**Hot-swap rectifier module for 48 V telecom power shelves**

**Who needs it**
- Operators of exchanges and base stations. Several modules share a shelf and feed the battery bus from single-phase mains.
- Technicians swap a module while the system runs.

**Output and input**
- 3 kW at 53.5 V DC.
- 100 to 240 V mains; full output from 200 V up; never more than 20 A.
- Less than 200 W lost at full load.

**Fit in the existing shelf**
- The guides take a case 132 mm wide and 42.4 mm high. Shelf pitch is 1U (44.45 mm, IEC 60297), which nothing may exceed, even during a swap.
- The case may reach 295 mm behind the front face.
- The socket takes a 1.6 mm board edge, 52 mm left to 50 mm right of centre, its underside 5 mm above the module's underside, ending 293 mm behind the front face. The socket's key needs a slot in that edge, from 2 mm left to 1 mm right of centre and 9 mm deep.
- A steel lip, 2 mm thick, crosses the top of the bay's mouth. Its lower edge is 42.6 mm above the module's underside; its front is 6 mm behind the module's face. It may be used for latching.
- In service, nothing stands more than 10 mm out of the face (cabinet door).

**Handling**
- In and out by hand, without tools, with at most 100 N on any handle.
- The module must move out at least 7 mm before the hand has to pull it free.
- At most 3 kg.

**Cooling and service**
- Indoor air, in at the front and out at the rear, warming by at most 20 K.
- One failed cooling device may reduce the output, not end it.
- Cooling devices can be changed without soldering.

**Front**
- Four status lamps and one push button: at most 5 N to press, and it survives a 50 N push.

**Safety**
- IP20.
- At least 6.4 mm creepage from mains to output.

**Business**
- 200,000 a year.
- A middle-priced product: cost matters, but not at the expense of field failures.

**Design reasoning**

**175 W in a box 42.4 mm high**

The heat comes first. Adding up the devices I expect to use gives about 150 W, and fans, copper and capacitors bring it to about 175 W. The closed case has roughly 0.11 m² of skin. At 10 W/m²K, still air would leave it about 160 K hotter than the room, so the module needs forced air. For a 15 K rise that is 175 / (1.2 × 1005 × 15) = 0.0097 m³/s, or 9.7 l/s.

The largest common fan that fits is the 40 mm frame. One of them moves 30 CFM (14 l/s) in free air, which might just do, but its failure would end the output. I put two side by side behind the front wall, at 41 mm centres.

They set the case. Floor 1 mm, fan 40 mm and cover 0.8 mm add up to 41.8 mm, which leaves 0.3 mm below each fan and 0.3 mm between the right one and the cover. Over the left one the cover has a window. An extruded aluminium tube with 1.5 mm walls would need 43 mm, and the boards would have to slide in from its end. So the case is a folded tray of 1 mm galvanised steel with a flat 0.8 mm cover. Tray and cover weigh about 0.75 kg. Aluminium of the same thickness would save about 0.5 kg, which a 3 kg limit doesn't ask for.

The air enters through two ring grilles and leaves through 100 vents in the rear panel. The grilles are the tighter of the two: about 12.4 cm² together, so 7.8 m/s.

A die-cut polycarbonate ring, 1 mm thick, holds each fan off the wall. Without it the frame's lower edge would run into the bend between floor and wall, and the bezel's hooks, which reach 0.9 mm behind the wall, would push on the fan. The upper corners take screws from the front. The lower ones stand on half-sheared pegs in the wall.

**Drawing it home and pushing it out**

Fixed handles give no leverage against the socket. Jack screws do, but M3 at 0.5 mm pitch needs 16 turns for 8 mm, twice. I choose two levers that lie flat on the front and use the shelf's lip.

Each lever turns on a rivet inside the side wall, 30.8 mm above the underside. The knob sits at 6 mm, so its arm is 24.8 mm. The claw rises through a slot in the cover and pulls on the back of the lip about 12.9 mm above the pivot. That gives 24.8 / 12.9 = 1.9 times the hand's push, before friction. On the way out, a tooth on the lever's top pushes on the lip's front. Its tip travels from 4 to 14 mm behind the face while the lip starts at 6, so the module comes out 8 mm. The highest point of the swing is the tooth's front corner, 13.35 mm from the pivot, which rises to 44.15 mm.

The front strip can be only 4.1 mm wide, because lamps and grille need the rest on the left. Alone, at 3 mm thick, it would see 100 × 18 / (4.1 × 3² / 6) = 293 MPa, beyond the yield of die-cast zinc at about 220. So the side plate runs down behind it as a rib, and the section becomes 8.5 mm deep. With I at about 146 mm⁴ the bending stress is 100 × 18 × 4.9 / 146 = 60 MPa. The knob sits 4.4 mm to the side of the rib, which adds some twist. Strip, rib, claw, tooth and pad in one piece suit zinc die casting, nickel plated.

A wave washer on the pivot keeps an open lever where it is put while the module slides in. A second rivet stops it at 45°. Both rivets are spread flush outside, since the walls run in guides. A captive M3 thumbscrew locks each lever, with 3.5 mm of thread in a clinch nut.

**Mains up one side, battery down the other**

Input and output share the rear socket, so the power runs in a U. Mains filter and boost stage lie along the right, the bulk capacitors in the middle, and the output rectifiers along the left. The transformer bridges the gap between the two sides. One four-layer board with 3 oz copper carries the power path and two upright control cards, and forms the edge plug itself. That saves a connector for 3000 / 53.5 = 56 A.

Eleven power devices stand against three sawn pieces of 6063 extrusion, with seven fins each along the air stream. The input sink carries most: 23 W from the bridge, 12 W from two diodes and 22 W from two MOSFETs. It gets 124 mm of length and 22 mm of width; the other two are 16 mm wide. The sinks reach 40.4 mm, which leaves 0.8 mm to the cover's liner.

The sink screws' heads come within 1.6 mm of the earthed floor. Behind the fans, a 0.4 mm polycarbonate liner covers the floor and the side walls to 34 mm above it, and another lies under the cover. The fan leads pass the mains side in a sleeve, as second insulation.

**The front face**

The bezel is moulded PC-ABS. Three toes hook in below and three slit arms snap over the wall's top edge, so it shows no screws of its own and comes off for a fan change. A light guide with four lenses is shut in between bezel and lamp board.

A small spring holds the button 0.2 mm off its switch, which clicks after another 0.3. With 2.6 N for the switch and about 1 N for the spring, a press takes 3.6 N. After 0.7 mm the button's brim lands on the steel wall. The switch would bottom at 0.8, so at the drawn sizes a 50 N push goes into the steel.

**Making and assembling 200,000 a year**

The volume pays for progressive dies for the three sheet parts, which asks for one thickness in each, bends of 1 mm radius with reliefs, and extruded collars where screws bite. It also pays for moulds and a casting die. Fans, thumbscrews, magnetics, semiconductors and fasteners are bought.

Posts and clinch nuts go into the tray first, then the levers and the floor liner. The populated board drops straight in, because bays in its edges pass the walls' tabs with 0.5 mm to spare at their ends, and eight screws hold it. The fans follow from above. Then come the bezel with lamps and button, the rear panel, and the cover with ten countersunk screws.

**Against the brief**

- 3 kW at 53.5 V: to be tested.
- Input current: 3175 / 200 = 16 A at 200 V. I cut the power back only below 176 V, where it is 18 A. Met by calculation, to be tested.
- Loss under 200 W: 175 W estimated, to be tested.
- Air rise under 20 K: 15 K at 9.7 l/s, to be tested.
- Bay: met for the case, 132 × 42.4 mm ending at 295 mm. Not shown for the levers' swing: its highest point is 44.25 mm, with 0.1 mm of play at the pivot. That leaves only 0.2 mm for the tolerances of fold, pivot hole and casting, which must be added up before release.
- Edge plug: met, 1.6 mm thick, its underside at 5 mm, ending at 293 mm, with the slot for the key.
- Front projection: met, 8.5 mm with the thumbscrews undone.
- Mass: met, the drawn pieces add up to about 2 kg of the 3 kg allowed; rated at 2.5 kg at most.
- 100 N per handle: 60 MPa of bending in the lever's strip; the rivets' seats in the 1 mm walls and the socket's force are to be tested. Tools: none needed. Swapping while the system runs: to be tested, once the output capacitors and a limit to their inrush are designed; neither is in the model yet.
- Moving out 7 mm: met, 8 mm.
- One fan failed: to be tested. Nothing closes off the stopped fan, so some air returns through it. The controller therefore cuts the output to 1.5 kW when a fan's speed signal fails; whether the remaining air is enough for that, the test must show. If it isn't, each fan needs a flap.
- Fan change without soldering: met, after taking off cover and bezel. That bares the bulk capacitors, which can still hold 3 × 390 µF × (400 V)² / 2 = 94 J, enough for a deadly shock. Two bleed resistors of 200 kΩ behind the boost chokes empty them, and take 1.6 W together. If one fails, the other still brings 400 V down to 60 V in 1.2 × 1.05 × 200 000 Ω × 0.00117 F × ln(400 / 60) = 559 s, with capacitors 20% and resistor 5% over their ratings. So the cover carries the warning to unplug the module and wait 10 minutes before opening it. It is printed on the steel, as a label would stand above the 42.4 mm. The wait is to be confirmed by test.
- Four lamps: the lenses are drawn, the LEDs behind them aren't yet. Button: 3.6 N by calculation. The 50 N push is to be tested, since only 0.1 mm separates the brim's stop from the switch's. First the tolerances of button, bosses and switch have to be summed.
- IP20: met. The largest opening is the rear notch, 9 mm high from the floor, where 12.5 mm is the limit.
- Creepage: not shown. It depends on the board's tracks, which aren't drawn; they must be laid out to 6.4 mm and measured.
- Cost: not costed.

Three more weak spots remain. A 10 mm neck in the output copper would run at 56 / (4 × 0.105 × 10) = 13 A/mm²; its heating is still to be calculated, and the neck widened if it gets too hot. The bulk capacitors hold up full load for only about 9 ms, and the battery covers the rest. The bezel's snap arms are short, at about 2.6% strain, so they won't stand endless removal. If tests show that they don't outlast the fan changes, they must become longer.

design.py (build123d, millimetres) builds the pieces and their assembly, and ends with product, the parts list, where each made piece names the folder of its shop programs. Its other words: bodies: what moves as one, the first standing still; joins: how the copies of a body hold; joints: a tree, each at 0 in the pose drawn; holds_by: the pair that keeps a setting, or hand, or load; stops: copies that meet at the end of a range; followers: pushed along until they touch; springs: their two ends; cables: drawn only; order: each copy with the way it comes from, and how far; show: about six seconds of the product at work; part_of: the larger machine; yearly: how many are made in a year; spec: the ratings, loads, sizes and flows of such a product; turn: leaves its place by turning; tools: tool points with their payload. Part 1 of 2:

FILE: design.py
"""48 V, 3 kW hot-swap telecom rectifier module.

Sizes are given as the module lies in a shelf: x across from the middle (lamps at the left),
y back from the bezel's face, z up from the underside."""
from math import cos, radians, sin, tan

from build123d import *


# Case
WIDTH, HEIGHT, FRONT, REAR = 132, 42.4, 4.5, 295
SHEET, COVER_T, BEND_R = 1, 0.8, 1
SIDE, WALL_H, BEND = WIDTH / 2, HEIGHT - COVER_T, BEND_R + SHEET
INSIDE = FRONT + SHEET
CORNER, CORNER_Y = SIDE - 3.7, 7.5  # relief where front and side walls meet
SHOULDER_X, SHOULDER_Z = SIDE - 4.5, 10.6  # the front wall steps in for the levers
EAR_X, EAR_Z, NUT_HOLE, NUT_D, NUT_H = SIDE - 1.5, 3, 4.2, 6.3, 3  # under the step it carries a clinch nut for each thumbscrew
TAB_W, TAB_L, RELIEF = 9, 9.5, 1.2
TAB_X, TAB_YS = SIDE - 5.3, (42, 128, 225)
FRONT_TAB_Y, FRONT_TAB_L = 11, 10.5
FRONT_TAB_XS = (-54, 39)  # the right one stands beside the fan, not over it
SLOTS, SLOT_Y = ((-49.5, -40), (-17.5, 1.5), (24, 34)), 8.5  # through the front bend, at the fans' corners
HOOK_XS, HOOK_W, HOOK_PLAY, HOOK_Z = (-38, 22, 50), 4, 0.3, 40  # upper catches
FAN_WINDOW, CLAW_SLOT = (-49, 6.5, -8, 35), (4.5, 25)
WALL_CUT = [(FRONT, 31), (8, 38.5), (8, WALL_H)]  # the side walls' corners give way to the levers
M3, COLLAR_H, CSK_D, CSK_HOLE = 3, 1.1, 5, 3.9
CLEAR_M3, PRESS, WASHER_T = 3.4, 0.09, 0.7

# Rear panel
PANEL_Y, PANEL_SCREW_Y, PANEL_END = 282, 289.5, 294.5
PANEL_SCREW_ZS, PANEL_TAB_X, PANEL_EAR = (10, 30), 58, (4, 36)
PANEL_NOTCH = (-56, 54, 10)
VENT, VENT_R, VENT_PITCH, VENT_COUNT, VENT_Z = (5, 4.6), 0.5, (6, 5.6), (20, 5), 24.7

# Fans: 40 mm frame, 3.5 holes on a 32 mm square
FAN, FAN_L, FAN_HOLES, FAN_HOLE, FAN_BORE, HUB_D = 40, 28, 32, 3.5, 37.5, 19
INLET_D, RING_D, RING_T, RING_H = 36, 39, 1, 36.4  # a hard ring keeps each fan off the front bend and the bezel's hooks
FAN_XS, FAN_Y, FAN_Z = (-28.5, 12.5), INSIDE + RING_T, (SHEET + WALL_H) / 2
FAN_SCREW_D, FAN_SCREW_L, FAN_CLEAR, FAN_CSK = 4, 10, 4.2, 5.2  # in the upper corners, from the front, behind the bezel
FAN_SCREWS = [(x + i * FAN_HOLES / 2, FAN_Z + FAN_HOLES / 2) for x in FAN_XS for i in (-1, 1)]
PEG_D, PEG_H, PEG_Z = 3, 0.6, FAN_Z - FAN_HOLES / 2 + 0.5  # the lower corners stand on half-sheared pegs, two thicknesses from the slots

# Bezel
BEZEL_X, BEZEL_LOW, BEZEL_TOP, FACE_T, RIM_T, DRAFT = 61.5, 0.7, 41.1, 1.6, 1.2, 1
NOTCH_X, NOTCH_Z = 52.8, 12.6
GRILLE_Z, GRILLE_EYE, GRILLE_SLOTS, SPOKE = 22, 7.5, ((6.3, 10.7), (13.2, 17.6)), 2.4
TOE, BARB, BARB_L, ARM_T, SLIT = 0.6, 0.4, 0.9, 1, 1
LAMP_X, LENS_D, LENS_RIM, LENS_ZS = -55.8, 2.8, 0.2, [24.5 + 3.5 * i for i in range(4)]
BUTTON_Z, BUTTON_D, BUTTON_PROUD = 18.5, 7.3, 1.2
LAMP_BOARD, LAMP_TONGUE, LAMP_Y, LAMP_T, LAMP_PLAY = (-59.6, 23, -48.8, 37), (5, 15.2), 7, 1, 0.4
BOSS_X, BOSS_ZS, BOSS_D = -51.7, (25.5, 33.5), 4.2
SWITCH_H, SWITCH_TRAVEL, LAMP_PLUG = 2.3, 0.6, (-56.8, 30)
BUTTON_GAP, CUP_Y = 0.2, 0.2  # a spring in the button's cup keeps its stem off the switch
BUTTON_TRAVEL = 0.7  # its brim lands on the front wall after the switch has clicked and before that bottoms
BRIM_Y = FRONT - BUTTON_TRAVEL
SPRING_D, SPRING_WIRE, SPRING_FREE, SPRING_L = 3, 0.25, 7.5, LAMP_Y - SWITCH_H - CUP_Y

# Levers; s is measured in from the side of the case
LEVER_T, STRIP_S, STEP_S, STEP_Z, LEVER_LOW, LEVER_TOP = 3, 4.1, 1.05, 30, 0.8, 41
RAMP, RAMP_ZS = 0.5, (25.5, 28)  # under its step the strip thins by a hollow blend
PAD_S, PAD_Z, KNOB_S, KNOB_Z = 11.8, 10.6, 6.5, 6
PIVOT_Y, PIVOT_Z, CHEEK_T, CHEEK_R, RIB_Y = 10.5, 30.8, 2.1, 6.5, 10  # inside the side wall
# The shelf's rail is a lip 2 thick that hangs to 0.2 over the cover. Shut, the claw stands behind it; open, the claw is down
# and the heel, a tooth on the strip's top, has pushed the module out by 8. Both sweep under 44.2, within 1U (44.45, IEC 60297)
CLAW_Y, CLAW_TOP, SWING = 8, 43.9, 45
HEEL_Y, HEEL_TOP, NOTCH_DRAFT = 4, 42.3, 2  # its tip bears square on the rail's front
WAVE_T, WAVE_GAP = 0.5, 0.65  # a wave washer (DIN 137) on the pivot keeps the lever where it is put
PIVOT_HOLE, PIN_D, PIN_L, PIN_HEAD, PIN_TAIL, PIN_CSK = 5.2, 5, CHEEK_T + WAVE_GAP, 8.5, 3.6, 4.6
STOP_ARM, STOP_OFF = 8.5, CHEEK_R + PIN_D / 2  # the stop rivet meets the claw's back
STOP_Y = PIVOT_Y + STOP_ARM * sin(radians(SWING)) + STOP_OFF * cos(radians(SWING))
STOP_Z = PIVOT_Z + STOP_ARM * cos(radians(SWING)) - STOP_OFF * sin(radians(SWING))
KNOB_D, KNOB_L, KNOB_GAP, KNOB_TRAVEL = 8, 6.2, 3.8, 3.6  # the thumbscrews stand undone, sprung out against their ferrules' flare
FERRULE_D, FERRULE_SEAT, FLARE_D, FLARE_Z, FERRULE_H = 5.6, 4.5, 6.4, 4.4, 4.9

# Main board and what stands on it
POST_H, POST_D, BOARD_T = 5, 5.4, 1.6
DECK = POST_H + BOARD_T
POSTS = [(-58, 33), (58, 33), (-58, 113), (58, 113), (1, 137), (9, 269), (58, 253), (-58, 273)]
BOARD_X, BOARD_FRONT, BOARD_FANS, BOARD_REAR = 63, 28, (-51, 35, 38.5), 279
BAY_X, BAY_L = SIDE - TAB_L - 0.5, TAB_W + 2  # bays in its edges pass the walls' tabs, so that it drops straight in
TONGUE, TONGUE_END, KEY = (-52, 50), 293, (-2, 1, 284)
LINER_T, LINER_YS, LINER_H, LINER_HOLE = 0.4, (38.5, 281), 34.2, 6
COVER_LINER = (-56.5, LINER_YS[0], 56.5, LINER_YS[1])
PAD_T, PAD_END, PAD_BELOW, PAD_ABOVE = 0.5, 11.2, 19, 9.5  # from the screws; 3 or more past the devices all round
SINK_SPINE, SINK_FOOT, FIN_T, FIN_PITCH, FINS, SINK_SCREW = 4, 4.4, 1.1, 4.2, 7, 8
SINK_H = SINK_FOOT + FINS * FIN_PITCH
BOLT_Z = SINK_FOOT + 4 * FIN_PITCH + (FIN_PITCH - FIN_T) / 2  # the shoulders of the devices' leads stay 3 over the board
DEVICE_T, DEVICE_PITCH, LEAD_X, LEAD_PITCH, LEAD_L = 5, 17, 2.4, 5.45, 3  # TO-247
SINKS = {  # x and y of the face's front end, length, width, places of the devices, places of the board's screws
    "Input sink": (32, 41, 124, 22, [11.5 + DEVICE_PITCH * i for i in range(4)] + [107], (20, 88)),
    "Switch sink": (-35, 55, 42, 16, [12.5 + DEVICE_PITCH * i for i in range(2)], (5, 37)),
    "Output sink": (-39.5, 185, 74, 16, [11.5 + DEVICE_PITCH * i for i in range(4)], (4, 70)),
}
SEATS = [(x, y + at) for x, y, *_, places, _ in SINKS.values() for at in places]
SINK_SCREWS = [(x - SINK_SCREW, y + at) for x, y, *_, places in SINKS.values() for at in places]
BRIDGE_SEAT = SEATS[4]
TAB_SEATS = [(x + PAD_T, y) for x, y in SEATS if (x, y) != BRIDGE_SEAT]
CARD_X, CARD_H, HEADER_Z, HEADER_OUT, PITCH = 61, 29, 3, 5.6, 2.54
CONTROL_Y, CONTROL_L, PFC_Y, PFC_L = 135, 80, 177, 43
CONTROL_PINS = [(18 + PITCH * i, HEADER_Z + PITCH * row) for row in range(2) for i in range(10)]  # along and up the card
PFC_PINS = [(14 + PITCH * i, HEADER_Z) for i in range(11)]
FAN_PLUGS, CARD_LAMP_PLUG = ((20, 25), (32, 25)), (23, 18)  # over the header's two rows, which bear their push
SADDLE, SADDLE_W, SADDLE_H = (-57, 75), 10, 18
LEADS = {  # x, y and diameter of each lead, in the order of the pin numbers
    "Rectifier bridge": [(LEAD_X, y, 1.2) for y in (-12.5, -2.5, 5, 12.5)],
    "Boost diode": [(LEAD_X, i * LEAD_PITCH, 1.2) for i in (-1, 1)],
    "Mains MOSFET": [(LEAD_X, i * LEAD_PITCH, 1.2) for i in (-1, 0, 1)],
    "Output MOSFET": [(LEAD_X, i * LEAD_PITCH, 1.2) for i in (-1, 0, 1)],
    "Filter choke": [(9, 6, 1.6), (9, -6, 1.6), (-9, -6, 1.6), (-9, 6, 1.6)],
    "Boost choke": [(7, 0, 1.6), (-7, 0, 1.6)],
    "Bulk capacitor": [(0, -5, 1.7), (0, 5, 1.7)],
    "Bleed resistor": [(0, -10, 0.8), (0, 10, 0.8)],
    "Resonant choke": [(0, -8.5, 1.6), (0, 8.5, 1.6)],
    "Transformer": [(-7, -17.5, 1.6), (7, -17.5, 1.6)] + [(x, 17.5, 2.6) for x in (-17, -12.5, -5, -0.5, 8, 12.5)],
    "Output choke": [(-2.5, -7, 2.6), (2.5, -7, 2.6), (-2.5, 7, 2.6), (2.5, 7, 2.6)],
    "Control header": [(HEADER_OUT + up - HEADER_Z, along, 0.7) for along, up in CONTROL_PINS],
    "PFC header": [(-HEADER_OUT, -along, 0.7) for along, _ in PFC_PINS],
}
LEAD_PLAY = 0.3
PLACES = {
    "Rectifier bridge": [BRIDGE_SEAT],
    "Boost diode": [TAB_SEATS[i] for i in (0, 2)],
    "Mains MOSFET": [TAB_SEATS[i] for i in (1, 3, 4, 5)],
    "Output MOSFET": TAB_SEATS[6:],
    "Filter choke": [(41, 238), (43.5, 206)],
    "Boost choke": [(51.5, 63), (51.5, 93)],
    "Bulk capacitor": [(-10, 54.5 + 31 * i) for i in range(3)],
    "Bleed resistor": [(44.5, 126), (51, 126)],  # either one alone empties the bulk capacitors
    "Resonant choke": [(-38, 109.5)],
    "Transformer": [(-17, 162)],
    "Output choke": [(-17, 235.5)],
    "Control header": [(-CARD_X, CONTROL_Y)],
    "PFC header": [(CARD_X, PFC_Y)],
}

POSE = Pos(0, 0, SIDE) * Rot(0, 90, 0)
FACING = Rot(90, 0, 0)  # pieces of the front are drawn as seen: y up, z toward the viewer
ON_FLOOR = (Align.CENTER, Align.CENTER, Align.MIN)
HANGING = (Align.CENTER, Align.CENTER, Align.MAX)


def block(x0, y0, z0, x1, y1, z1, mode=Mode.ADD):
    """A box between two corners."""
    add(Solid.make_box(abs(x1 - x0), abs(y1 - y0), abs(z1 - z0), Plane((min(x0, x1), min(y0, y1), min(z0, z1)))), mode=mode)


def outline(corners):
    """A face from corners (x, y) or (x, y, radius)."""
    points = [c[:2] for c in corners]
    area = sum(a[0] * b[1] - a[1] * b[0] for a, b in zip(points, points[1:] + points[:1]))
    face = Face(Wire.make_polygon(points if area > 0 else points[::-1]))
    for x, y, r in (c for c in corners if len(c) == 3):
        face = face.fillet_2d(r, [face.vertices().sort_by_distance((x, y, 0))[0]])
    return face


def rectangle(x0, y0, x1, y1, *radius):
    return [(x, y, *radius) for x, y in ((x0, y0), (x1, y0), (x1, y1), (x0, y1))]


def lamp_outline(play=0):
    """The lamp board, or with play its window in the front wall; the switch stands on the narrow tongue."""
    x0, z0, x1, z1 = (v + way * play for v, way in zip(LAMP_BOARD, (-1, -1, 1, 1)))
    half, low = LAMP_TONGUE[0] / 2 + play, LAMP_TONGUE[1] - play
    return [(x0, z0), (LAMP_X - half, z0), (LAMP_X - half, low), (LAMP_X + half, low), (LAMP_X + half, z0), (x1, z0), (x1, z1), (x0, z1)]


def turned(profile):
    """A solid of revolution about z from corners (r, z)."""
    return Solid.revolve(Plane.XZ * outline(profile), 360, Axis.Z)


def flange(at, onward, rising, width, height, t=SHEET, r=BEND_R):
    """A right-angle bend and its leg; at is the middle of the line where the outer face starts to bend."""
    with BuildPart() as leg:
        with BuildSketch(Plane(at, onward, Vector(onward).cross(Vector(rising)))):
            with Locations((0, r + t)):
                Circle(r + t)
                Circle(r, mode=Mode.SUBTRACT)
            Rectangle(r + t, r + t, align=Align.MIN, mode=Mode.INTERSECT)
            with Locations((r, r + t)):
                Rectangle(t, height - r - t, align=Align.MIN)
        extrude(amount=width / 2, both=True)
    return leg.part


def collars(planes):
    """Extruded and tapped holes; each plane lies on the outer face and looks inward."""
    with Locations(*planes):
        Cylinder((M3 + SHEET) / 2, SHEET + COLLAR_H, align=ON_FLOOR)
        Cylinder(M3 / 2, SHEET + COLLAR_H, align=ON_FLOOR, mode=Mode.SUBTRACT)


def countersinks(planes, d=CSK_D, hole=CSK_HOLE):
    """Each plane lies on the outer face and looks outward."""
    with Locations(*planes):
        CounterSinkHole(hole / 2, d / 2, depth=SHEET, counter_sink_angle=90)


def side_planes(spots):
    return [Plane((s * SIDE, y, z), z_dir=(s, 0, 0)) for s in (-1, 1) for y, z in spots]


PANEL_SCREWS = side_planes([(PANEL_SCREW_Y, z) for z in PANEL_SCREW_ZS])
PINS = side_planes([(PIVOT_Y, PIVOT_Z), (STOP_Y, STOP_Z)])
FAN_SCREW_SEATS = [Plane((x, FRONT, z), z_dir=(0, -1, 0)) for x, z in FAN_SCREWS]
NUT_SEATS = [Plane((s * (SIDE - KNOB_S), INSIDE, KNOB_Z), z_dir=(0, 1, 0)) for s in (-1, 1)]
SIDE_TABS = [(s * TAB_X, y) for s in (-1, 1) for y in TAB_YS]
FRONT_TABS = [(x, FRONT_TAB_Y) for x in FRONT_TAB_XS]
PANEL_TABS = [(s * PANEL_TAB_X, PANEL_SCREW_Y) for s in (-1, 1)]
COVER_SCREWS = SIDE_TABS + FRONT_TABS + PANEL_TABS


def make_base():
    """Floor, side walls and the front wall that carries fans and bezel; the cover lies on its tabs."""
    gap, root = TAB_W / 2 + RELIEF, WALL_H - BEND
    with BuildPart() as base:
        block(BEND - SIDE, FRONT + BEND, 0, SIDE - BEND, REAR, SHEET)
        for s in (-1, 1):
            add(flange((s * (SIDE - BEND), (FRONT + REAR) / 2, 0), (s, 0, 0), (0, 0, 1), REAR - FRONT, WALL_H))
            block(s * CORNER, FRONT, 0, s * SIDE, CORNER_Y, BEND, Mode.SUBTRACT)
            extrude(Plane.YZ.offset(s * SIDE) * outline([*WALL_CUT, (FRONT, WALL_H)]), -s * SHEET, mode=Mode.SUBTRACT)
            for y in TAB_YS:
                block(s * CORNER, y - gap, root - RELIEF / 2, s * SIDE, y + gap, WALL_H, Mode.SUBTRACT)
                block(s * (SIDE - SHEET), y - TAB_W / 2, root - RELIEF, s * SIDE, y + TAB_W / 2, root)
                add(flange((s * SIDE, y, root), (0, 0, 1), (-s, 0, 0), TAB_W, TAB_L))
        add(flange((0, FRONT + BEND, 0), (0, -1, 0), (0, 0, 1), 2 * CORNER, WALL_H))
        for s in (-1, 1):
            block(s * SHOULDER_X, FRONT, SHOULDER_Z, s * CORNER, INSIDE, WALL_H, Mode.SUBTRACT)
            block(s * CORNER, FRONT, EAR_Z, s * EAR_X, INSIDE, SHOULDER_Z)
        for x in FRONT_TAB_XS:
            block(x - gap, FRONT, root - RELIEF / 2, x + gap, INSIDE, WALL_H, Mode.SUBTRACT)
            block(x - TAB_W / 2, FRONT, root - RELIEF, x + TAB_W / 2, INSIDE, root)
            add(flange((x, FRONT, root), (0, 0, 1), (0, 1, 0), TAB_W, FRONT_TAB_L))
        for x0, x1 in SLOTS:
            block(x0, FRONT, 0, x1, SLOT_Y, BEND, Mode.SUBTRACT)
        for x in HOOK_XS:
            block(x - HOOK_W / 2 - HOOK_PLAY, FRONT, HOOK_Z, x + HOOK_W / 2 + HOOK_PLAY, INSIDE, WALL_H, Mode.SUBTRACT)
        extrude(Plane.XZ.offset(-INSIDE) * outline(lamp_outline(LAMP_PLAY)), SHEET, mode=Mode.SUBTRACT)
        with Locations(*[Plane((x, FRONT, FAN_Z), z_dir=(0, -1, 0)) for x in FAN_XS]):
            Hole(INLET_D / 2, SHEET)
        with Locations(*NUT_SEATS):
            Hole(NUT_HOLE / 2, SHEET)
        with Locations(*[(x, y, SHEET) for x, y in POSTS]):
            Hole(POST_D / 2, SHEET)
        collars([Plane((x, y, WALL_H), z_dir=(0, 0, -1)) for x, y in SIDE_TABS + FRONT_TABS])
        countersinks(PANEL_SCREWS)
        countersinks(PINS, PIN_CSK, PIN_TAIL)
        countersinks(FAN_SCREW_SEATS, FAN_CSK, FAN_CLEAR)
        with Locations(*[Plane((x, FRONT, PEG_Z), z_dir=(0, 1, 0)) for x, _ in FAN_SCREWS]):
            Cylinder(PEG_D / 2, SHEET + PEG_H, align=ON_FLOOR)
            Cylinder(PEG_D / 2, PEG_H, align=ON_FLOOR, mode=Mode.SUBTRACT)
    return base.part


def make_cover():
    """Its top is printed with the warning to unplug the module and wait 10 minutes before opening it; the print isn't drawn."""
    with BuildPart() as cover:
        block(-SIDE, FRONT, 0, SIDE, REAR, COVER_T)
        x0, y0, x1, y1 = FAN_WINDOW
        block(x0, y0, 0, x1, y1, COVER_T, Mode.SUBTRACT)
        for s in (-1, 1):
            block(s * (SIDE - CLAW_SLOT[0]), FRONT, 0, s * SIDE, CLAW_SLOT[1], COVER_T, Mode.SUBTRACT)
        countersinks([Plane((x, y, COVER_T)) for x, y in COVER_SCREWS])
    return cover.part


def make_rear_panel():
    """The air leaves by its vents; the board's edge plug passes through its notch."""
    half, root, depth = SIDE - SHEET - BEND, WALL_H - BEND, PANEL_END - PANEL_Y
    with BuildPart() as panel:
        block(-half, PANEL_Y, BEND, half, PANEL_Y + SHEET, root)
        block(PANEL_NOTCH[0], PANEL_Y, BEND, PANEL_NOTCH[1], PANEL_Y + SHEET, PANEL_NOTCH[2], Mode.SUBTRACT)
        add(flange((0, PANEL_Y, root), (0, 0, 1), (0, 1, 0), 2 * half, depth))
        for s in (-1, 1):
            add(flange((s * half, PANEL_Y, sum(PANEL_EAR) / 2), (s, 0, 0), (0, 1, 0), PANEL_EAR[1] - PANEL_EAR[0], depth))
        with Locations(Plane((0, PANEL_Y, VENT_Z), (1, 0, 0), (0, -1, 0))), GridLocations(*VENT_PITCH, *VENT_COUNT):
            add(Solid.extrude(outline(rectangle(-VENT[0] / 2, -VENT[1] / 2, VENT[0] / 2, VENT[1] / 2, VENT_R)), (0, 0, -SHEET)), mode=Mode.SUBTRACT)
        collars([Plane(p.origin - p.z_dir * SHEET, z_dir=-p.z_dir) for p in PANEL_SCREWS])
        collars([Plane((x, y, WALL_H), z_dir=(0, 0, -1)) for x, y in PANEL_TABS])
    return panel.part


def make_base_liner():
    half, (y0, y1) = SIDE - SHEET - BEND_R - LINER_T, LINER_YS
    with BuildPart() as liner:
        block(-half, y0, 0, half, y1, LINER_T)
        for s in (-1, 1):
            add(flange((s * half, (y0 + y1) / 2, 0), (s, 0, 0), (0, 0, 1), y1 - y0, LINER_H, LINER_T))
        with Locations(*[p for p in POSTS if p[1] > y0]):
            Hole(LINER_HOLE / 2)
    return liner.part


def make_cover_liner():
    with BuildPart() as liner:
        block(*COVER_LINER[:2], -LINER_T, *COVER_LINER[2:], 0)
    return liner.part


def bezel_body(inset, height):
    """The bezel's outline where it meets the case, moved in by inset and raised with draft."""
    x, nx, low, nz, top = BEZEL_X - inset, NOTCH_X - inset, BEZEL_LOW + inset, NOTCH_Z + inset, BEZEL_TOP - inset
    right = [(nx, low, 2 - inset), (nx, nz, 4 + inset), (x, nz, 3 - inset), (x, top, 2 - inset)]
    with BuildPart() as body:
        extrude(Plane.XY.offset(-FRONT) * outline(right + [(-a, b, r) for a, b, r in reversed(right)]), height)
        draft(body.faces().sort_by(Axis.Z)[1:-1], Plane.XY.offset(-FRONT), DRAFT)
    return body.part

def bezel_openings():
    """Grilles, lens holes and the button's hole."""
    with BuildPart() as openings:
        with BuildSketch():
            with Locations(*[(x, GRILLE_Z) for x in FAN_XS]):
                for inner, outer in reversed(GRILLE_SLOTS):
                    Circle(outer)
                    Circle(inner, mode=Mode.SUBTRACT)
                Rectangle(FAN, SPOKE, mode=Mode.SUBTRACT)
                Rectangle(SPOKE, FAN, mode=Mode.SUBTRACT)
                Circle(GRILLE_EYE / 2)
            with Locations(*[(LAMP_X, z) for z in LENS_ZS]):
                Circle(LENS_D / 2)
            with Locations((LAMP_X, BUTTON_Z)):
                Circle(BUTTON_D / 2 + 0.2)
        extrude(amount=-FACE_T)
        with Locations(*[(LAMP_X, z) for z in LENS_ZS]):
            Cone(LENS_D / 2, LENS_D / 2 + LENS_RIM, LENS_RIM, align=HANGING)
    return openings.part

def make_bezel():
    """Three stiff toes hook into the slots below; it then swings up, and three arms, slit free of the rim, snap over the front wall."""
    tip, crest = INSIDE + BARB_L, RIM_T + TOE
    tongue = [(0, FRONT), (0, tip), (RIM_T - 0.2, tip), (RIM_T, tip - 0.1), (RIM_T, FRONT)]
    toe = [(RIM_T, tip - 0.1), (crest, INSIDE + 0.25), (crest, INSIDE + 0.15), (RIM_T, INSIDE + 0.1)]
    pad = [(crest, FRONT), (crest + 0.05, FACE_T), (RIM_T / 2, FACE_T), (RIM_T / 2, FRONT)]
    arm = [(BARB + 0.04, FACE_T), (BARB, FRONT - 1.3), (0.05, FRONT - 0.9), (0, FRONT), (0, tip), (ARM_T - 0.05, tip), (ARM_T + BARB, INSIDE + 0.3), (ARM_T + BARB, INSIDE + 0.15),
           (ARM_T, INSIDE + 0.1), (ARM_T, FRONT), (ARM_T + BARB, FRONT), (ARM_T + BARB + 0.05, FACE_T)]
    with BuildPart() as bezel:
        add(bezel_body(0, FRONT))
        fillet(bezel.faces().sort_by(Axis.Z)[-1].edges(), 1)
        add(bezel_body(RIM_T, FRONT - FACE_T), mode=Mode.SUBTRACT)
        add(bezel_openings(), mode=Mode.SUBTRACT)
        for x0, x1 in SLOTS:
            for side, wide in ((tongue, x1 - x0 - 2 * HOOK_PLAY), (toe, HOOK_W), (pad, HOOK_W)):
                extrude(Plane.YZ.offset((x0 + x1) / 2) * outline([(BEZEL_LOW + a, -y) for a, y in side]), wide / 2, both=True)
        for x in HOOK_XS:
            block(x - HOOK_W / 2 - SLIT, BEZEL_TOP - 2 * RIM_T, -FRONT, x + HOOK_W / 2 + SLIT, BEZEL_TOP, -FACE_T, Mode.SUBTRACT)
            extrude(Plane.YZ.offset(x) * outline([(BEZEL_TOP - a, -y) for a, y in arm]), HOOK_W / 2, both=True)
        with Locations(*[(BOSS_X, z, -LAMP_Y) for z in BOSS_ZS]):
            Cone(BOSS_D / 2 - 0.1, BOSS_D / 2, LAMP_Y - FACE_T, align=ON_FLOOR)
            Cone(0.9, 0.82, LAMP_Y - FACE_T + 0.3, align=ON_FLOOR, mode=Mode.SUBTRACT)
    return bezel.part


def make_light_guide():
    """Four lenses on a bar; two legs on the lamp board hold it against the bezel."""
    r, back, end = LENS_D / 2 - 0.1, -FACE_T - 1.2, 1.1 - LAMP_Y
    with BuildPart() as guide:
        block(LAMP_X - 3.3, LENS_ZS[0] - 1.45, back, LAMP_X + 1.8, LENS_ZS[-1] + 1.8, -FACE_T)
        with Locations(*[(LAMP_X, z) for z in LENS_ZS]):
            add(turned([(0, end), (r - 0.15, end), (r - 0.05, back), (r, -FACE_T), (r - 0.03, 0, 1), (0, 0)]))
        with Locations(*[(LAMP_X - 2.4, (a + b) / 2, -LAMP_Y) for a, b in (LENS_ZS[:2], LENS_ZS[2:])]):
            Cone(0.65, 0.75, LAMP_Y + back, align=ON_FLOOR)
    return guide.part


def make_button():
    r, brim, stem = BUTTON_D / 2, -BRIM_Y, SWITCH_H + SWITCH_TRAVEL + BUTTON_GAP - LAMP_Y
    with BuildPart() as button:
        add(turned([(0, BUTTON_PROUD), (r - 0.7, BUTTON_PROUD, 0.5), (r - 0.05, BUTTON_PROUD - 0.7, 0.5), (r, -FACE_T), (r + 0.6, -FACE_T), (r + 0.6, brim),
                    (r - 1.1, brim), (r - 1.2, -CUP_Y), (1.05, -CUP_Y), (0.95, stem), (0, stem)]))
    return button.part


def make_button_spring():
    with BuildPart() as spring:
        Cylinder(SPRING_D / 2, SPRING_L, align=ON_FLOOR)
        Hole(SPRING_D / 2 - SPRING_WIRE)
    return spring.part


CLAW_EDGE = [(CLAW_Y + 0.5, CLAW_TOP), (CLAW_Y, CLAW_TOP - 0.2), (CLAW_Y + 0.7, LEVER_TOP + 0.2), (FRONT, LEVER_TOP)]
HEEL = [(HEEL_Y, HEEL_TOP), (HEEL_Y - 0.6, HEEL_TOP - 0.2), (FRONT - 2, LEVER_TOP), (FRONT, LEVER_TOP)]


def rail_notch(reach=20):
    """The right lever's notch between claw and heel; it widens toward the side."""
    inner = Plane.YZ.offset(SIDE - STRIP_S)
    corners = [*CLAW_EDGE, HEEL[0], (HEEL_Y, CLAW_TOP + reach), (CLAW_EDGE[0][0], CLAW_TOP + reach)]
    with BuildPart() as notch:
        extrude(inner * outline([(z, -y) for y, z in corners]), reach)
        draft(notch.faces().sort_by(Axis.X)[1:-1], inner, -NOTCH_DRAFT)
    return notch.part


def make_lever(side=1, drilled=True):
    """The right lever. Strip and pad lie on the case front; the cheek turns on a rivet inside the wall, and its claw rises behind the shelf's rail."""
    face, x = LEVER_T - FRONT, lambda s: SIDE - s
    front = [(x(0), LEVER_LOW, 1.5), (x(0), STEP_Z), (x(STEP_S), STEP_Z), (x(STEP_S), LEVER_TOP), (x(STRIP_S), LEVER_TOP),
             (x(STRIP_S), PAD_Z, 4), (x(PAD_S), PAD_Z, 2.5), (x(PAD_S), LEVER_LOW, 2)]
    rear, low = PIVOT_Y + CHEEK_R, PIVOT_Z - CHEEK_R
    cheek = [(FRONT, SHOULDER_Z + 0.5), (RIB_Y - 2, SHOULDER_Z + 2), (RIB_Y, low), (rear - 0.2, low + 0.4, 6), (rear, PIVOT_Z + 4), (rear, CLAW_TOP - 2), *CLAW_EDGE]
    ramp = [(RAMP_ZS[0], face), (RAMP_ZS[1], face - RAMP, 6), (CLAW_TOP, face - RAMP), (CLAW_TOP, face)]
    lean = (rear - FRONT) * tan(radians(0.6))
    with BuildPart() as lever:
        extrude(Plane.XY.offset(-FRONT) * outline(front), LEVER_T)
        extrude(Plane.YZ.offset(SIDE) * outline(ramp), -PAD_S, mode=Mode.SUBTRACT)
        flanks = lever.faces().filter_by(lambda f: abs(f.normal_at().Z) < 0.5)
        fillet(flanks.edges().filter_by(lambda e: e.bounding_box().min.Z > -FRONT + 1), 0.5)
        with BuildPart():
            extrude(Plane.YZ.offset(x(STEP_S)) * outline([(c[1], -c[0], *c[2:]) for c in cheek]), -CHEEK_T)
            wedge = [(x(STEP_S), -FRONT), (x(STEP_S + CHEEK_T), -FRONT), (x(STEP_S + CHEEK_T - lean), -rear), (x(STEP_S + lean), -rear)]
            extrude(Plane.XZ * outline(wedge), -CLAW_TOP, mode=Mode.INTERSECT)
        extrude(Plane.YZ.offset(x(STRIP_S)) * outline([(z, -y) for y, z in HEEL]), STRIP_S - STEP_S)
        add(rail_notch(), mode=Mode.SUBTRACT)
        if drilled:
            with Locations((x(KNOB_S), KNOB_Z, face)):
                Hole(FERRULE_SEAT / 2, LEVER_T)
            with Locations(Plane((SIDE, PIVOT_Z, -PIVOT_Y), z_dir=(1, 0, 0))):
                Hole(PIVOT_HOLE / 2, STRIP_S)
    return lever.part if side > 0 else mirror(lever.part, Plane.YZ)


def rivet_profile(as_set):
    r, sunk, neck = PIN_TAIL / 2, (PIN_CSK - PIN_TAIL) / 2, -SHEET - PIN_L
    spare = sunk * ((PIN_CSK**2 + PIN_CSK * PIN_TAIL + PIN_TAIL**2) / (3 * PIN_TAIL**2) - 1)
    tail = [(r, -sunk), (PIN_CSK / 2, 0), (0, 0)] if as_set else [(r, spare), (0, spare)]
    head = [(0, neck - 1.2), (PIN_HEAD / 2 - 0.3, neck - 1.2), (PIN_HEAD / 2, neck - 0.9), (PIN_HEAD / 2, neck)]
    return head + [(PIN_D / 2, neck), (PIN_D / 2, -SHEET), (r, -SHEET), *tail]


def make_rivet(as_set=True):
    """Shoulder rivet, as pivot and as stop; z = 0 at the wall's outer face, where its tail is spread flush."""
    with BuildPart() as rivet:
        add(turned(rivet_profile(as_set)))
    return rivet.part


def fan_ring_outline():
    """Round, with square ears that are forked for the screws and the front wall's pegs."""
    with BuildSketch() as ring:
        Circle(RING_D / 2)
        Rectangle(FAN, RING_H)
        with GridLocations(FAN_HOLES, FAN_HOLES + 4, 2, 2):
            SlotCenterToCenter(4, FAN_CLEAR, rotation=90, mode=Mode.SUBTRACT)
    return ring.sketch


def make_fan_ring():
    with BuildPart() as ring:
        extrude(fan_ring_outline(), RING_T)
        Hole(INLET_D / 2)
    return ring.part


def sink_section(width):
    """The devices' face is x = 0; its foot is set back from their pads."""
    corners = [(-2.5, 0, 0.5), (-2.5, 2, 0.5), (0, 3.5, 0.5), (0, SINK_H, 0.5)]
    for i in range(FINS, 0, -1):
        top = SINK_FOOT + i * FIN_PITCH
        corners += [(-width, top, 0.5), (-width, top - FIN_T, 0.5), (-SINK_SPINE, top - FIN_T, 0.8), (-SINK_SPINE, top - FIN_PITCH, 0.8)]
    return corners + [(-width, SINK_FOOT, 0.5), (-width, 0, 0.5)]


def make_sink(name):
    _, _, length, width, devices, screws = SINKS[name]
    with BuildPart() as sink:
        extrude(Plane.XZ * outline(sink_section(width)), -length)
        with Locations(*[Plane((0, y, BOLT_Z), z_dir=(1, 0, 0)) for y in devices]):
            Hole(M3 / 2, SINK_SPINE + 1)
        with Locations(*[Plane((-SINK_SCREW, y, 0), z_dir=(0, 0, -1)) for y in screws]):
            Hole(M3 / 2, SINK_FOOT)
    return sink.part


def pad_plan(devices):
    """Corners and holes of the one pad under a row of devices, from the first one's screw."""
    holes = [(DEVICE_PITCH * i, 0) for i in range(devices)]
    return (-PAD_END, -PAD_BELOW, holes[-1][0] + PAD_END, PAD_ABOVE), holes


def make_thermal_pad(devices=4):
    (x0, y0, x1, y1), holes = pad_plan(devices)
    with BuildPart() as pad:
        block(x0, y0, 0, x1, y1, PAD_T)
        with Locations(*holes):
            Hole(CLEAR_M3 / 2)
    return pad.part


BAYS = [c for y in TAB_YS for c in ((BOARD_X, y - BAY_L / 2), (BAY_X, y - BAY_L / 2, 1), (BAY_X, y + BAY_L / 2, 1), (BOARD_X, y + BAY_L / 2))]
MAIN_OUTLINE = [(-BOARD_X, BOARD_FRONT), (BOARD_FANS[0], BOARD_FRONT), (BOARD_FANS[0], BOARD_FANS[2], 1), (BOARD_FANS[1], BOARD_FANS[2], 1), (BOARD_FANS[1], BOARD_FRONT),
                (BOARD_X, BOARD_FRONT), *BAYS, (BOARD_X, BOARD_REAR), (TONGUE[1], BOARD_REAR, 1), (TONGUE[1], TONGUE_END - 1.5), (TONGUE[1] - 1.5, TONGUE_END),
                (KEY[1], TONGUE_END), (KEY[1], KEY[2], 1), (KEY[0], KEY[2], 1), (KEY[0], TONGUE_END),
                (TONGUE[0] + 1.5, TONGUE_END), (TONGUE[0], TONGUE_END - 1.5), (TONGUE[0], BOARD_REAR, 1), (-BOARD_X, BOARD_REAR), *[(-x, *rest) for x, *rest in reversed(BAYS)]]


def make_main_board():
    with BuildPart() as board:
        with BuildSketch():
            add(outline(MAIN_OUTLINE))
            with Locations(*POSTS, *SINK_SCREWS):
                Circle(1.6, mode=Mode.SUBTRACT)
            for name, places in PLACES.items():
                for x, y, d in LEADS[name]:
                    with Locations(*[(a + x, b + y) for a, b in places]):
                        Circle((d + LEAD_PLAY) / 2, mode=Mode.SUBTRACT)
        extrude(amount=BOARD_T)
    return board.part


def make_card(length, pins):
    with BuildPart() as card:
        block(0, 0, 0, length, CARD_H, BOARD_T)
        with Locations(*pins):
            Hole(0.5)
    return card.part


def make_lamp_board():
    with BuildPart() as board:
        extrude(outline([(*c, 0.5) for c in lamp_outline()]), LAMP_T)
        with Locations(*[(BOSS_X, z, LAMP_T) for z in BOSS_ZS]):
            Hole(1.2)
    return board.part


# Bought parts: outer sizes and leads, in one material each


def cross_recess(top, span, depth):
    with BuildPart() as recess:
        with Locations((0, 0, top)):
            Box(span, span / 4, depth, align=HANGING)
            Box(span / 4, span, depth, align=HANGING)
            Cone(span / 6, span / 2, depth, align=HANGING, mode=Mode.INTERSECT)
    return recess.part


def make_pan_screw(d, length, head=5.6, high=2.4, washer=0):
    """z = 0 on the work, under the captive washer if there is one."""
    top, tip = washer + high, washer - length
    with BuildPart() as screw:
        add(turned([(0, tip), (d / 2 - 0.3, tip), (d / 2, tip + 0.3), (d / 2, 0), (head / 2, 0), (head / 2, top, high / 2), (0, top)]))
        add(cross_recess(top, head * 0.55, high * 0.7), mode=Mode.SUBTRACT)
    return screw.part


def make_flat_screw(d=M3, length=4, head=CSK_D, neck=CSK_HOLE):
    sunk = (head - neck) / 2
    with BuildPart() as screw:
        add(turned([(0, -length), (d / 2 - 0.3, -length), (d / 2, 0.3 - length), (d / 2, -sunk), (neck / 2, -sunk), (head / 2, 0), (0, 0)]))
        add(cross_recess(0, 2.8, 1.3), mode=Mode.SUBTRACT)
    return screw.part


def make_post():
    """Its hexagon head sinks itself flush into the sheet round a plain hole, and isn't drawn"""
    clinch = (POST_D + PRESS) / 2
    with BuildPart() as post:
        add(turned([(M3 / 2, 0), (clinch, 0), (clinch, SHEET), (POST_D / 2, SHEET), (POST_D / 2, POST_H), (M3 / 2, POST_H)]))
    return post.part


def make_clinch_nut():
    shank, sunk = (NUT_HOLE + PRESS) / 2, 0.1 - SHEET
    with BuildPart() as nut:
        add(turned([(M3 / 2, sunk), (shank, sunk), (shank, 0), (NUT_D / 2, 0), (NUT_D / 2, NUT_H), (M3 / 2, NUT_H)]))
    return nut.part


def make_wave_washer():
    """DIN 137 for M5, drawn flat."""
    with BuildPart() as washer:
        Cylinder(5, WAVE_T, align=ON_FLOOR)
        Hole(2.65)
    return washer.part


def make_ferrule():
    """The captive screw's fixed part, with a plain bore; z = 0 on the lever's face."""
    shank, bore = (FERRULE_SEAT + PRESS) / 2, M3 / 2 + 0.15
    with BuildPart() as ferrule:
        add(turned([(bore, -LEVER_T), (shank, -LEVER_T), (shank, 0), (FERRULE_D / 2, 0), (FERRULE_D / 2, FLARE_Z), (FLARE_D / 2, FLARE_Z), (FLARE_D / 2, FERRULE_H), (bore, FERRULE_H)]))
    return ferrule.part


def make_thumbscrew():
    """The knob's skirt is rolled in under the ferrule's flare; undone, the screw spins free."""
    top, seat, tip, bore, lip = KNOB_GAP + KNOB_L, FERRULE_H + KNOB_TRAVEL, -LEVER_T, FLARE_D / 2 + 0.1, FERRULE_D / 2 + 0.1
    with BuildPart() as knob:
        add(turned([(0, tip), (1.2, tip), (M3 / 2, tip + 0.3), (M3 / 2, seat), (bore, seat), (bore, FLARE_Z), (lip, FLARE_Z), (lip, KNOB_GAP), (KNOB_D / 2, KNOB_GAP, 0.4), (KNOB_D / 2, top, 0.5),
                    (2.6, top), (2.6, top - 0.4), (2.4, top - 0.4), (2.4, top, 0.3), (0, top)]))
        with PolarLocations(KNOB_D / 2 + 0.15, 28):
            Box(0.6, 0.6, 2 * top, rotation=(0, 0, 45), align=ON_FLOOR, mode=Mode.SUBTRACT)
        add(cross_recess(top, 3.6, 1.8), mode=Mode.SUBTRACT)
    return knob.part


def make_fan_frame():
    with BuildPart() as frame:
        with BuildSketch():
            RectangleRounded(FAN, FAN, 2.5)
        extrude(amount=-FAN_L)
        Cylinder(FAN_BORE / 2, FAN_L, align=HANGING, mode=Mode.SUBTRACT)
        with GridLocations(FAN_HOLES, FAN_HOLES, 2, 2):
            Cylinder(FAN_HOLE / 2, FAN_L, align=HANGING, mode=Mode.SUBTRACT)
        with Locations((0, 0, -FAN_L)):
            Cylinder(HUB_D / 2, 8, align=ON_FLOOR)
            Cylinder(1.5, FAN_L - 4, align=ON_FLOOR)
            for angle in (-45, 45):
                Box(FAN_BORE + 1, 1.2, 4, rotation=(0, 0, angle), align=ON_FLOOR)
    return frame.part


def make_fan_rotor():
    with BuildPart() as rotor:
        add(turned([(0, -1), (HUB_D / 2, -1, 2), (HUB_D / 2, 8.5 - FAN_L), (1.55, 8.5 - FAN_L), (1.55, -4), (0, -4)]))
        blade = Pos(0, 0, -17) * outline([(HUB_D / 2 - 1, -0.6), (FAN_BORE / 2 - 0.6, -0.9), (FAN_BORE / 2 - 0.6, 0.9), (HUB_D / 2 - 1, 0.6)])
        with PolarLocations(0, 5):
            add(Solid.extrude_linear_with_rotation(blade, (0, 0, 0), (0, 0, 13.5), 58))
    return rotor.part


def make_switch():
    with BuildPart() as switch:
        Box(3.2, 4.2, SWITCH_H, align=ON_FLOOR)
        with Locations((0, 0, SWITCH_H)):
            Hole(1.05, 1)
    return switch.part


def make_plunger():
    with BuildPart() as plunger:
        with Locations((0, 0, SWITCH_H + SWITCH_TRAVEL)):
            Cylinder(1, 1, align=HANGING)
    return plunger.part


def leads(name, top):
    for x, y, d in LEADS[name]:
        with Locations((x, y, -LEAD_L)):
            Cylinder(d / 2, LEAD_L + top, align=ON_FLOOR)


def make_device(name, width=15.9, below=14.9, above=6.1):
    """A power semiconductor, standing with its back on x = 0."""
    with BuildPart() as device:
        block(0, -width / 2, BOLT_Z - below, DEVICE_T, width / 2, BOLT_Z + above)
        with Locations(Plane((DEVICE_T, 0, BOLT_Z), z_dir=(1, 0, 0))):
            Hole(1.8)
        leads(name, BOLT_Z - below)
    return device.part


def make_toroid(name, d, wide, angle):
    """A wound ring core, upright on its base plate."""
    ring = [(d / 5, -wide / 2, 4), (d / 2, -wide / 2, 4), (d / 2, wide / 2, 4), (d / 5, wide / 2, 4)]
    with BuildPart() as choke:
        with Locations(Rot(0, 0, angle)):
            Box(24, wide, 2, align=ON_FLOOR)
            add(Pos(0, 0, d / 2 + 1.5) * FACING * turned(ring))
        leads(name, 1)
    return choke.part


def make_ferrite(name, wide, long, high):
    """A winding along y on its bobbin, in a ferrite core."""
    with BuildPart() as part:
        Box(wide - 4, long, 2, align=ON_FLOOR)
        with Locations((0, 0, high / 2 + 1)):
            Box(wide, long - 4, high * 0.6)
            Box(wide * 0.76, long * 0.55, high * 0.6, mode=Mode.SUBTRACT)
            Cylinder(high / 2 - 1, long * 0.55, rotation=(90, 0, 0))
        Box(wide / 2, long - 4, high / 2, align=ON_FLOOR)
        leads(name, 1)
    return part.part


def make_bulk_capacitor():
    with BuildPart() as can:
        add(turned([(0, 0), (15, 0, 1), (15, 31, 1), (12, 31), (12, 30.7), (0, 30.7)]))
        leads("Bulk capacitor", 1)
    return can.part


def make_bleed_resistor():
    """Lies along y, held off the board by its bent leads."""
    with BuildPart() as resistor:
        with Locations((0, 0, 5)):
            Cylinder(2.5, 15, rotation=(90, 0, 0))
            Cylinder(0.5, 21, rotation=(90, 0, 0))
        leads("Bleed resistor", 5)
    return resistor.part


def make_wire_saddle():
    """Keeps the leads off the mains side's sink."""
    with BuildPart() as saddle:
        Box(SADDLE_W, SADDLE_W, 1.5, align=ON_FLOOR)
        Box(SADDLE_W - 2, 3, SADDLE_H, align=ON_FLOOR)
        with Locations((0, 0, 1.5)):
            Box(SADDLE_W - 4, 3, SADDLE_H - 2.5, align=ON_FLOOR, mode=Mode.SUBTRACT)
    return saddle.part


def make_header(pins):
    """Right-angle pin header, in its card's coordinates."""
    with BuildPart() as header:
        block(*(v - PITCH / 2 for v in pins[0]), BOARD_T, *(v + PITCH / 2 for v in pins[-1]), BOARD_T + PITCH)
        for along, up in pins:
            out = HEADER_OUT + up - HEADER_Z
            with Locations((along, up, out + 0.5)):
                Cylinder(0.35, out + 1.7, align=HANGING)
                Box(1, 1, 1, align=HANGING)
            with Locations(Pos(along, up, out) * FACING):
                Cylinder(0.35, up + LEAD_L, align=ON_FLOOR)
    return header.part

def front(x=0, y=0, z=0):
    return POSE * Pos(x, y, z) * FACING


def on_board(name, part):
    return [POSE * Pos(x, y, DECK) * part for x, y in PLACES[name]]


def on_sink(seat):
    return POSE * Pos(seat[0] - PAD_T, seat[1], DECK + BOLT_Z) * Plane.YZ.location


def spot(x, y, z):
    return [z, y, SIDE - x]


CONTROL = POSE * Pos(-CARD_X, CONTROL_Y, DECK) * Plane.YZ.location
PFC = POSE * Pos(CARD_X, PFC_Y, DECK) * Rot(0, 0, 180) * Plane.YZ.location
KNOBS = [(s * (SIDE - KNOB_S), FRONT - LEVER_T, KNOB_Z) for s in (-1, 1)]

if __name__ == "__main__":
    flat_screw, sink_screw, fan_screw, lamp_screw = make_flat_screw(), make_pan_screw(M3, 6), make_flat_screw(FAN_SCREW_D, FAN_SCREW_L, FAN_CSK, FAN_CLEAR), make_pan_screw(2.2, 6, 4, 1.6)

    board_screw, device_screw = make_pan_screw(M3, 6, washer=WASHER_T), make_pan_screw(M3, 10, washer=WASHER_T)
    rivet, post, ferrule, thumbscrew, pad = make_rivet(), make_post(), make_ferrule(), make_thumbscrew(), make_thermal_pad()
    frame, rotor, ring, nut, washer = make_fan_frame(), make_fan_rotor(), make_fan_ring(), make_clinch_nut(), make_wave_washer()
    assembly = Compound(children=[
        POSE * make_base(),  # Base-1
        POSE * Pos(0, 0, WALL_H) * make_cover(),  # Cover-1
        POSE * make_rear_panel(),  # Rear panel-1
        POSE * Pos(0, 0, SHEET) * make_base_liner(),  # Base liner-1
        POSE * Pos(0, 0, WALL_H) * make_cover_liner(),  # Cover liner-1
        *[POSE * Pos(x, y) * post for x, y in POSTS],  # Board post
        *[POSE * p.location * nut for p in NUT_SEATS],  # Clinch nut
        *[POSE * Pos(x, y, HEIGHT) * flat_screw for x, y in COVER_SCREWS],  # Cover screw
        *[POSE * p.location * flat_screw for p in PANEL_SCREWS],  # Panel screw
        front() * make_bezel(),  # Bezel-1
        front() * make_light_guide(),  # Light guide-1
        front(LAMP_X, 0, BUTTON_Z) * make_button(),  # Button-1
        front(LAMP_X, LAMP_Y - SWITCH_H, BUTTON_Z) * make_button_spring(),  # Button spring-1
        front(0, LAMP_Y + LAMP_T) * make_lamp_board(),  # Lamp board-1
        front(LAMP_X, LAMP_Y, BUTTON_Z) * make_switch(),  # Switch-1
        front(LAMP_X, LAMP_Y, BUTTON_Z) * make_plunger(),  # Switch plunger-1
        *[front(BOSS_X, LAMP_Y + LAMP_T, z) * Rot(180, 0, 0) * lamp_screw for z in BOSS_ZS],  # Lamp screw
        front() * make_lever(-1),  # Left lever-1
        front() * make_lever(1),  # Right lever-1
        *[POSE * p.location * rivet for p in PINS],  # Rivet
        *[POSE * p.location * Pos(0, 0, -SHEET - PIN_L) * washer for p in PINS[::2]],  # Wave washer
        *[front(*p) * ferrule for p in KNOBS],  # Ferrule
        *[front(*p) * thumbscrew for p in KNOBS],  # Thumbscrew
        *[front(x, FAN_Y, FAN_Z) * ring for x in FAN_XS],  # Fan ring
        *[front(x, FAN_Y, FAN_Z) * frame for x in FAN_XS],  # Fan frame
        *[front(x, FAN_Y, FAN_Z) * rotor for x in FAN_XS],  # Fan rotor
        *[POSE * p.location * fan_screw for p in FAN_SCREW_SEATS],  # Fan screw
        POSE * Pos(0, 0, POST_H) * make_main_board(),  # Main board-1
        *[POSE * Pos(x, y, DECK) * board_screw for x, y in POSTS],  # Board screw
        POSE * Pos(*SINKS["Input sink"][:2], DECK) * make_sink("Input sink"),  # Input sink-1
        POSE * Pos(*SINKS["Switch sink"][:2], DECK) * make_sink("Switch sink"),  # Switch sink-1
        POSE * Pos(*SINKS["Output sink"][:2], DECK) * make_sink("Output sink"),  # Output sink-1
        *[POSE * Pos(x, y, POST_H) * Rot(180, 0, 0) * sink_screw for x, y in SINK_SCREWS],  # Sink screw
        *[on_sink(TAB_SEATS[i]) * pad for i in (0, 6)],  # Thermal pad
        on_sink(TAB_SEATS[4]) * make_thermal_pad(2),  # Switch pad-1
        *[POSE * Pos(x + DEVICE_T, y, DECK + BOLT_Z) * Plane.YZ.location * device_screw for x, y in [*TAB_SEATS, BRIDGE_SEAT]],  # Device screw
        *on_board("Rectifier bridge", make_device("Rectifier bridge", 30, 11, 9)),  # Rectifier bridge
        *on_board("Boost diode", make_device("Boost diode")),  # Boost diode
        *on_board("Mains MOSFET", make_device("Mains MOSFET")),  # Mains MOSFET
        *on_board("Output MOSFET", make_device("Output MOSFET")),  # Output MOSFET
        *on_board("Filter choke", make_toroid("Filter choke", 30, 17, 0)),  # Filter choke
        *on_board("Boost choke", make_toroid("Boost choke", 28, 19, 90)),  # Boost choke
        *on_board("Bulk capacitor", make_bulk_capacitor()),  # Bulk capacitor
        *on_board("Bleed resistor", make_bleed_resistor()),  # Bleed resistor
        *on_board("Resonant choke", make_ferrite("Resonant choke", 24, 22, 20)),  # Resonant choke
        *on_board("Transformer", make_ferrite("Transformer", 42, 41, 32)),  # Transformer
        *on_board("Output choke", make_ferrite("Output choke", 20, 19, 16)),  # Output choke
        POSE * Pos(*SADDLE, DECK) * make_wire_saddle(),  # Wire saddle-1
        CONTROL * make_card(CONTROL_L, CONTROL_PINS),  # Control card-1
        CONTROL * make_header(CONTROL_PINS),  # Control header-1
        PFC * make_card(PFC_L, PFC_PINS),  # PFC card-1
        PFC * make_header(PFC_PINS),  # PFC header-1
    ])

UP, DOWN, BACK, AHEAD, LEFT, RIGHT = [1, 0, 0], [-1, 0, 0], [0, 1, 0], [0, -1, 0], [0, 0, 1], [0, 0, -1]
STEEL, GALVANISED, ENAMELLED = "zinc steel", "galvanised steel DX51D", "#b4622e plastic"
FAN_NAME = "fan 40 x 28 12 V 9.6 W 30 CFM 900 Pa, four-wire, sleeved lead"
CAPTIVE = "captive panel screw M3, spring-ejected, knurled knob 8, retained on a flared ferrule with a knurled press-in shank"
SWITCH = "tactile switch 4.2 x 3.2 x 2.9, 2.6 N, soft plunger, clicks at 0.3, travel 0.6, with return dome"
FLAT_SCREW = {"bought": "thin-head countersunk screw M3 x 4, head 5, cross recess, locking patch", "finish": STEEL, "threads": [{"male": True, "d": M3, "pitch": 0.5, "from": [0, 0, -0.6], "to": [0, 0, -4]}]}
SCREWED_IN = 360 * KNOB_TRAVEL / 0.5


def copies(name, count, first=1):
    return [f"{name}-{i}" for i in range(first, first + count)]


def made(name, material, finish, **more):
    return {name: {"folder": name.lower().replace(" ", "_"), "material": material, "finish": finish, **more}}


def bought(name, what, finish, grams, **more):
    return {name: {"bought": what, "finish": finish, "grams": grams, **more}}


def thread(d, pitch, start, end, male=True):
    return [{"male": male, "d": d, "pitch": pitch, "from": [0, 0, start], "to": [0, 0, end]}]


def put(what, way, travel):
    return {"put": what if isinstance(what, list) else [what], "from": way, "travel": travel}


def sink_group(name, devices, pad, screws):
    return {"group": name, "steps": [{"put": [f"{name}-1"]}, put(pad, RIGHT, 20), put(devices, RIGHT, 20), put(screws, RIGHT, 20)]}


def lead_to(start, lane, along, up):
    """A lead from start, through the saddle in its lane (across, up), to a plug on the control card."""
    x, z, end = SADDLE[0] + lane[0], DECK + lane[1], (CONTROL_Y + along, DECK + up)
    behind_fans = [((start[0] - 3, FAN_Y + FAN_L + 2.5, start[2]), LEFT)] if start[1] > LAMP_Y + FAN_L / 2 else []
    way = [(start, BACK), *behind_fans, ((x, 55, z), BACK), ((x, SADDLE[1] + 5, z), BACK), ((-54.5, CONTROL_Y, end[1] - 2), BACK), ((-49, end[0] - 6, end[1]), BACK), ((BOARD_T + 3 - CARD_X, *end), LEFT)]
    return [["case", spot(*at), heading] for at, heading in way]


MAGNETICS = [c for name in ("Filter choke", "Boost choke", "Bulk capacitor", "Resonant choke", "Transformer", "Output choke") for c in copies(name, len(PLACES[name]))]
FAN_LEADS = [((x - 19.4, FAN_Y + FAN_L, DECK + plug[1] - 4.5), lane, plug) for x, lane, plug in zip(FAN_XS, (12, 15.3), FAN_PLUGS)]
FAN_CORES, SLEEVE_D = (("black", -0.5, 0.5), ("red", 0.5, 0.5), ("yellow", -0.5, -0.5), ("blue", 0.5, -0.5)), 3.2
HANDS = list(enumerate(("left", "right"), 1))

product = {
    "name": "48 V 3 kW telecom rectifier module",
    "yearly": 200000,
    "part_of": "48 V power shelf",
    "pieces": {
        **made("Base", GALVANISED, STEEL), **made("Cover", GALVANISED, STEEL), **made("Rear panel", GALVANISED, STEEL),
        **made("Base liner", "PC V0", "black plastic", flexible=True), **made("Cover liner", "PC V0", "black plastic"),
        **made("Bezel", "PC-ABS V0", "#92948a plastic"), **made("Light guide", "PC", "clear"), **made("Button", "ABS V0", "black plastic"),
        **made("Left lever", "zinc", "nickel"), **made("Right lever", "zinc", "nickel"), **made("Rivet", "cold-heading steel C10C", STEEL, set=True),
        **made("Button spring", "stainless steel 304", "stainless steel"), **made("Fan ring", "PC V0", "black plastic"),
        **made("Thermal pad", "silicone", "grey rubber"), **made("Switch pad", "silicone", "grey rubber"),
        **made("Input sink", "aluminium 6063-T6", "aluminium"), **made("Switch sink", "aluminium 6063-T6", "aluminium"), **made("Output sink", "aluminium 6063-T6", "aluminium"),
        **made("Main board", "FR4", "green plastic"), **made("Control card", "FR4", "green plastic"), **made("PFC card", "FR4", "green plastic"), **made("Lamp board", "FR4", "green plastic"),
        "Cover screw": FLAT_SCREW, "Panel screw": FLAT_SCREW,
        **bought("Board screw", "pan head screw M3 x 6 with captive spring washer, cross recess", STEEL, 0.8, threads=thread(M3, 0.5, 0, WASHER_T - 6)),
        **bought("Device screw", "pan head screw M3 x 10 with captive spring washer, cross recess", STEEL, 1, threads=thread(M3, 0.5, 0, WASHER_T - 10)),
        "Sink screw": {"bought": "ISO7045 M3x6"},  # set with thread-locking compound, which isn't listed as a join
        "Wave washer": {"bought": "DIN137 M5"},
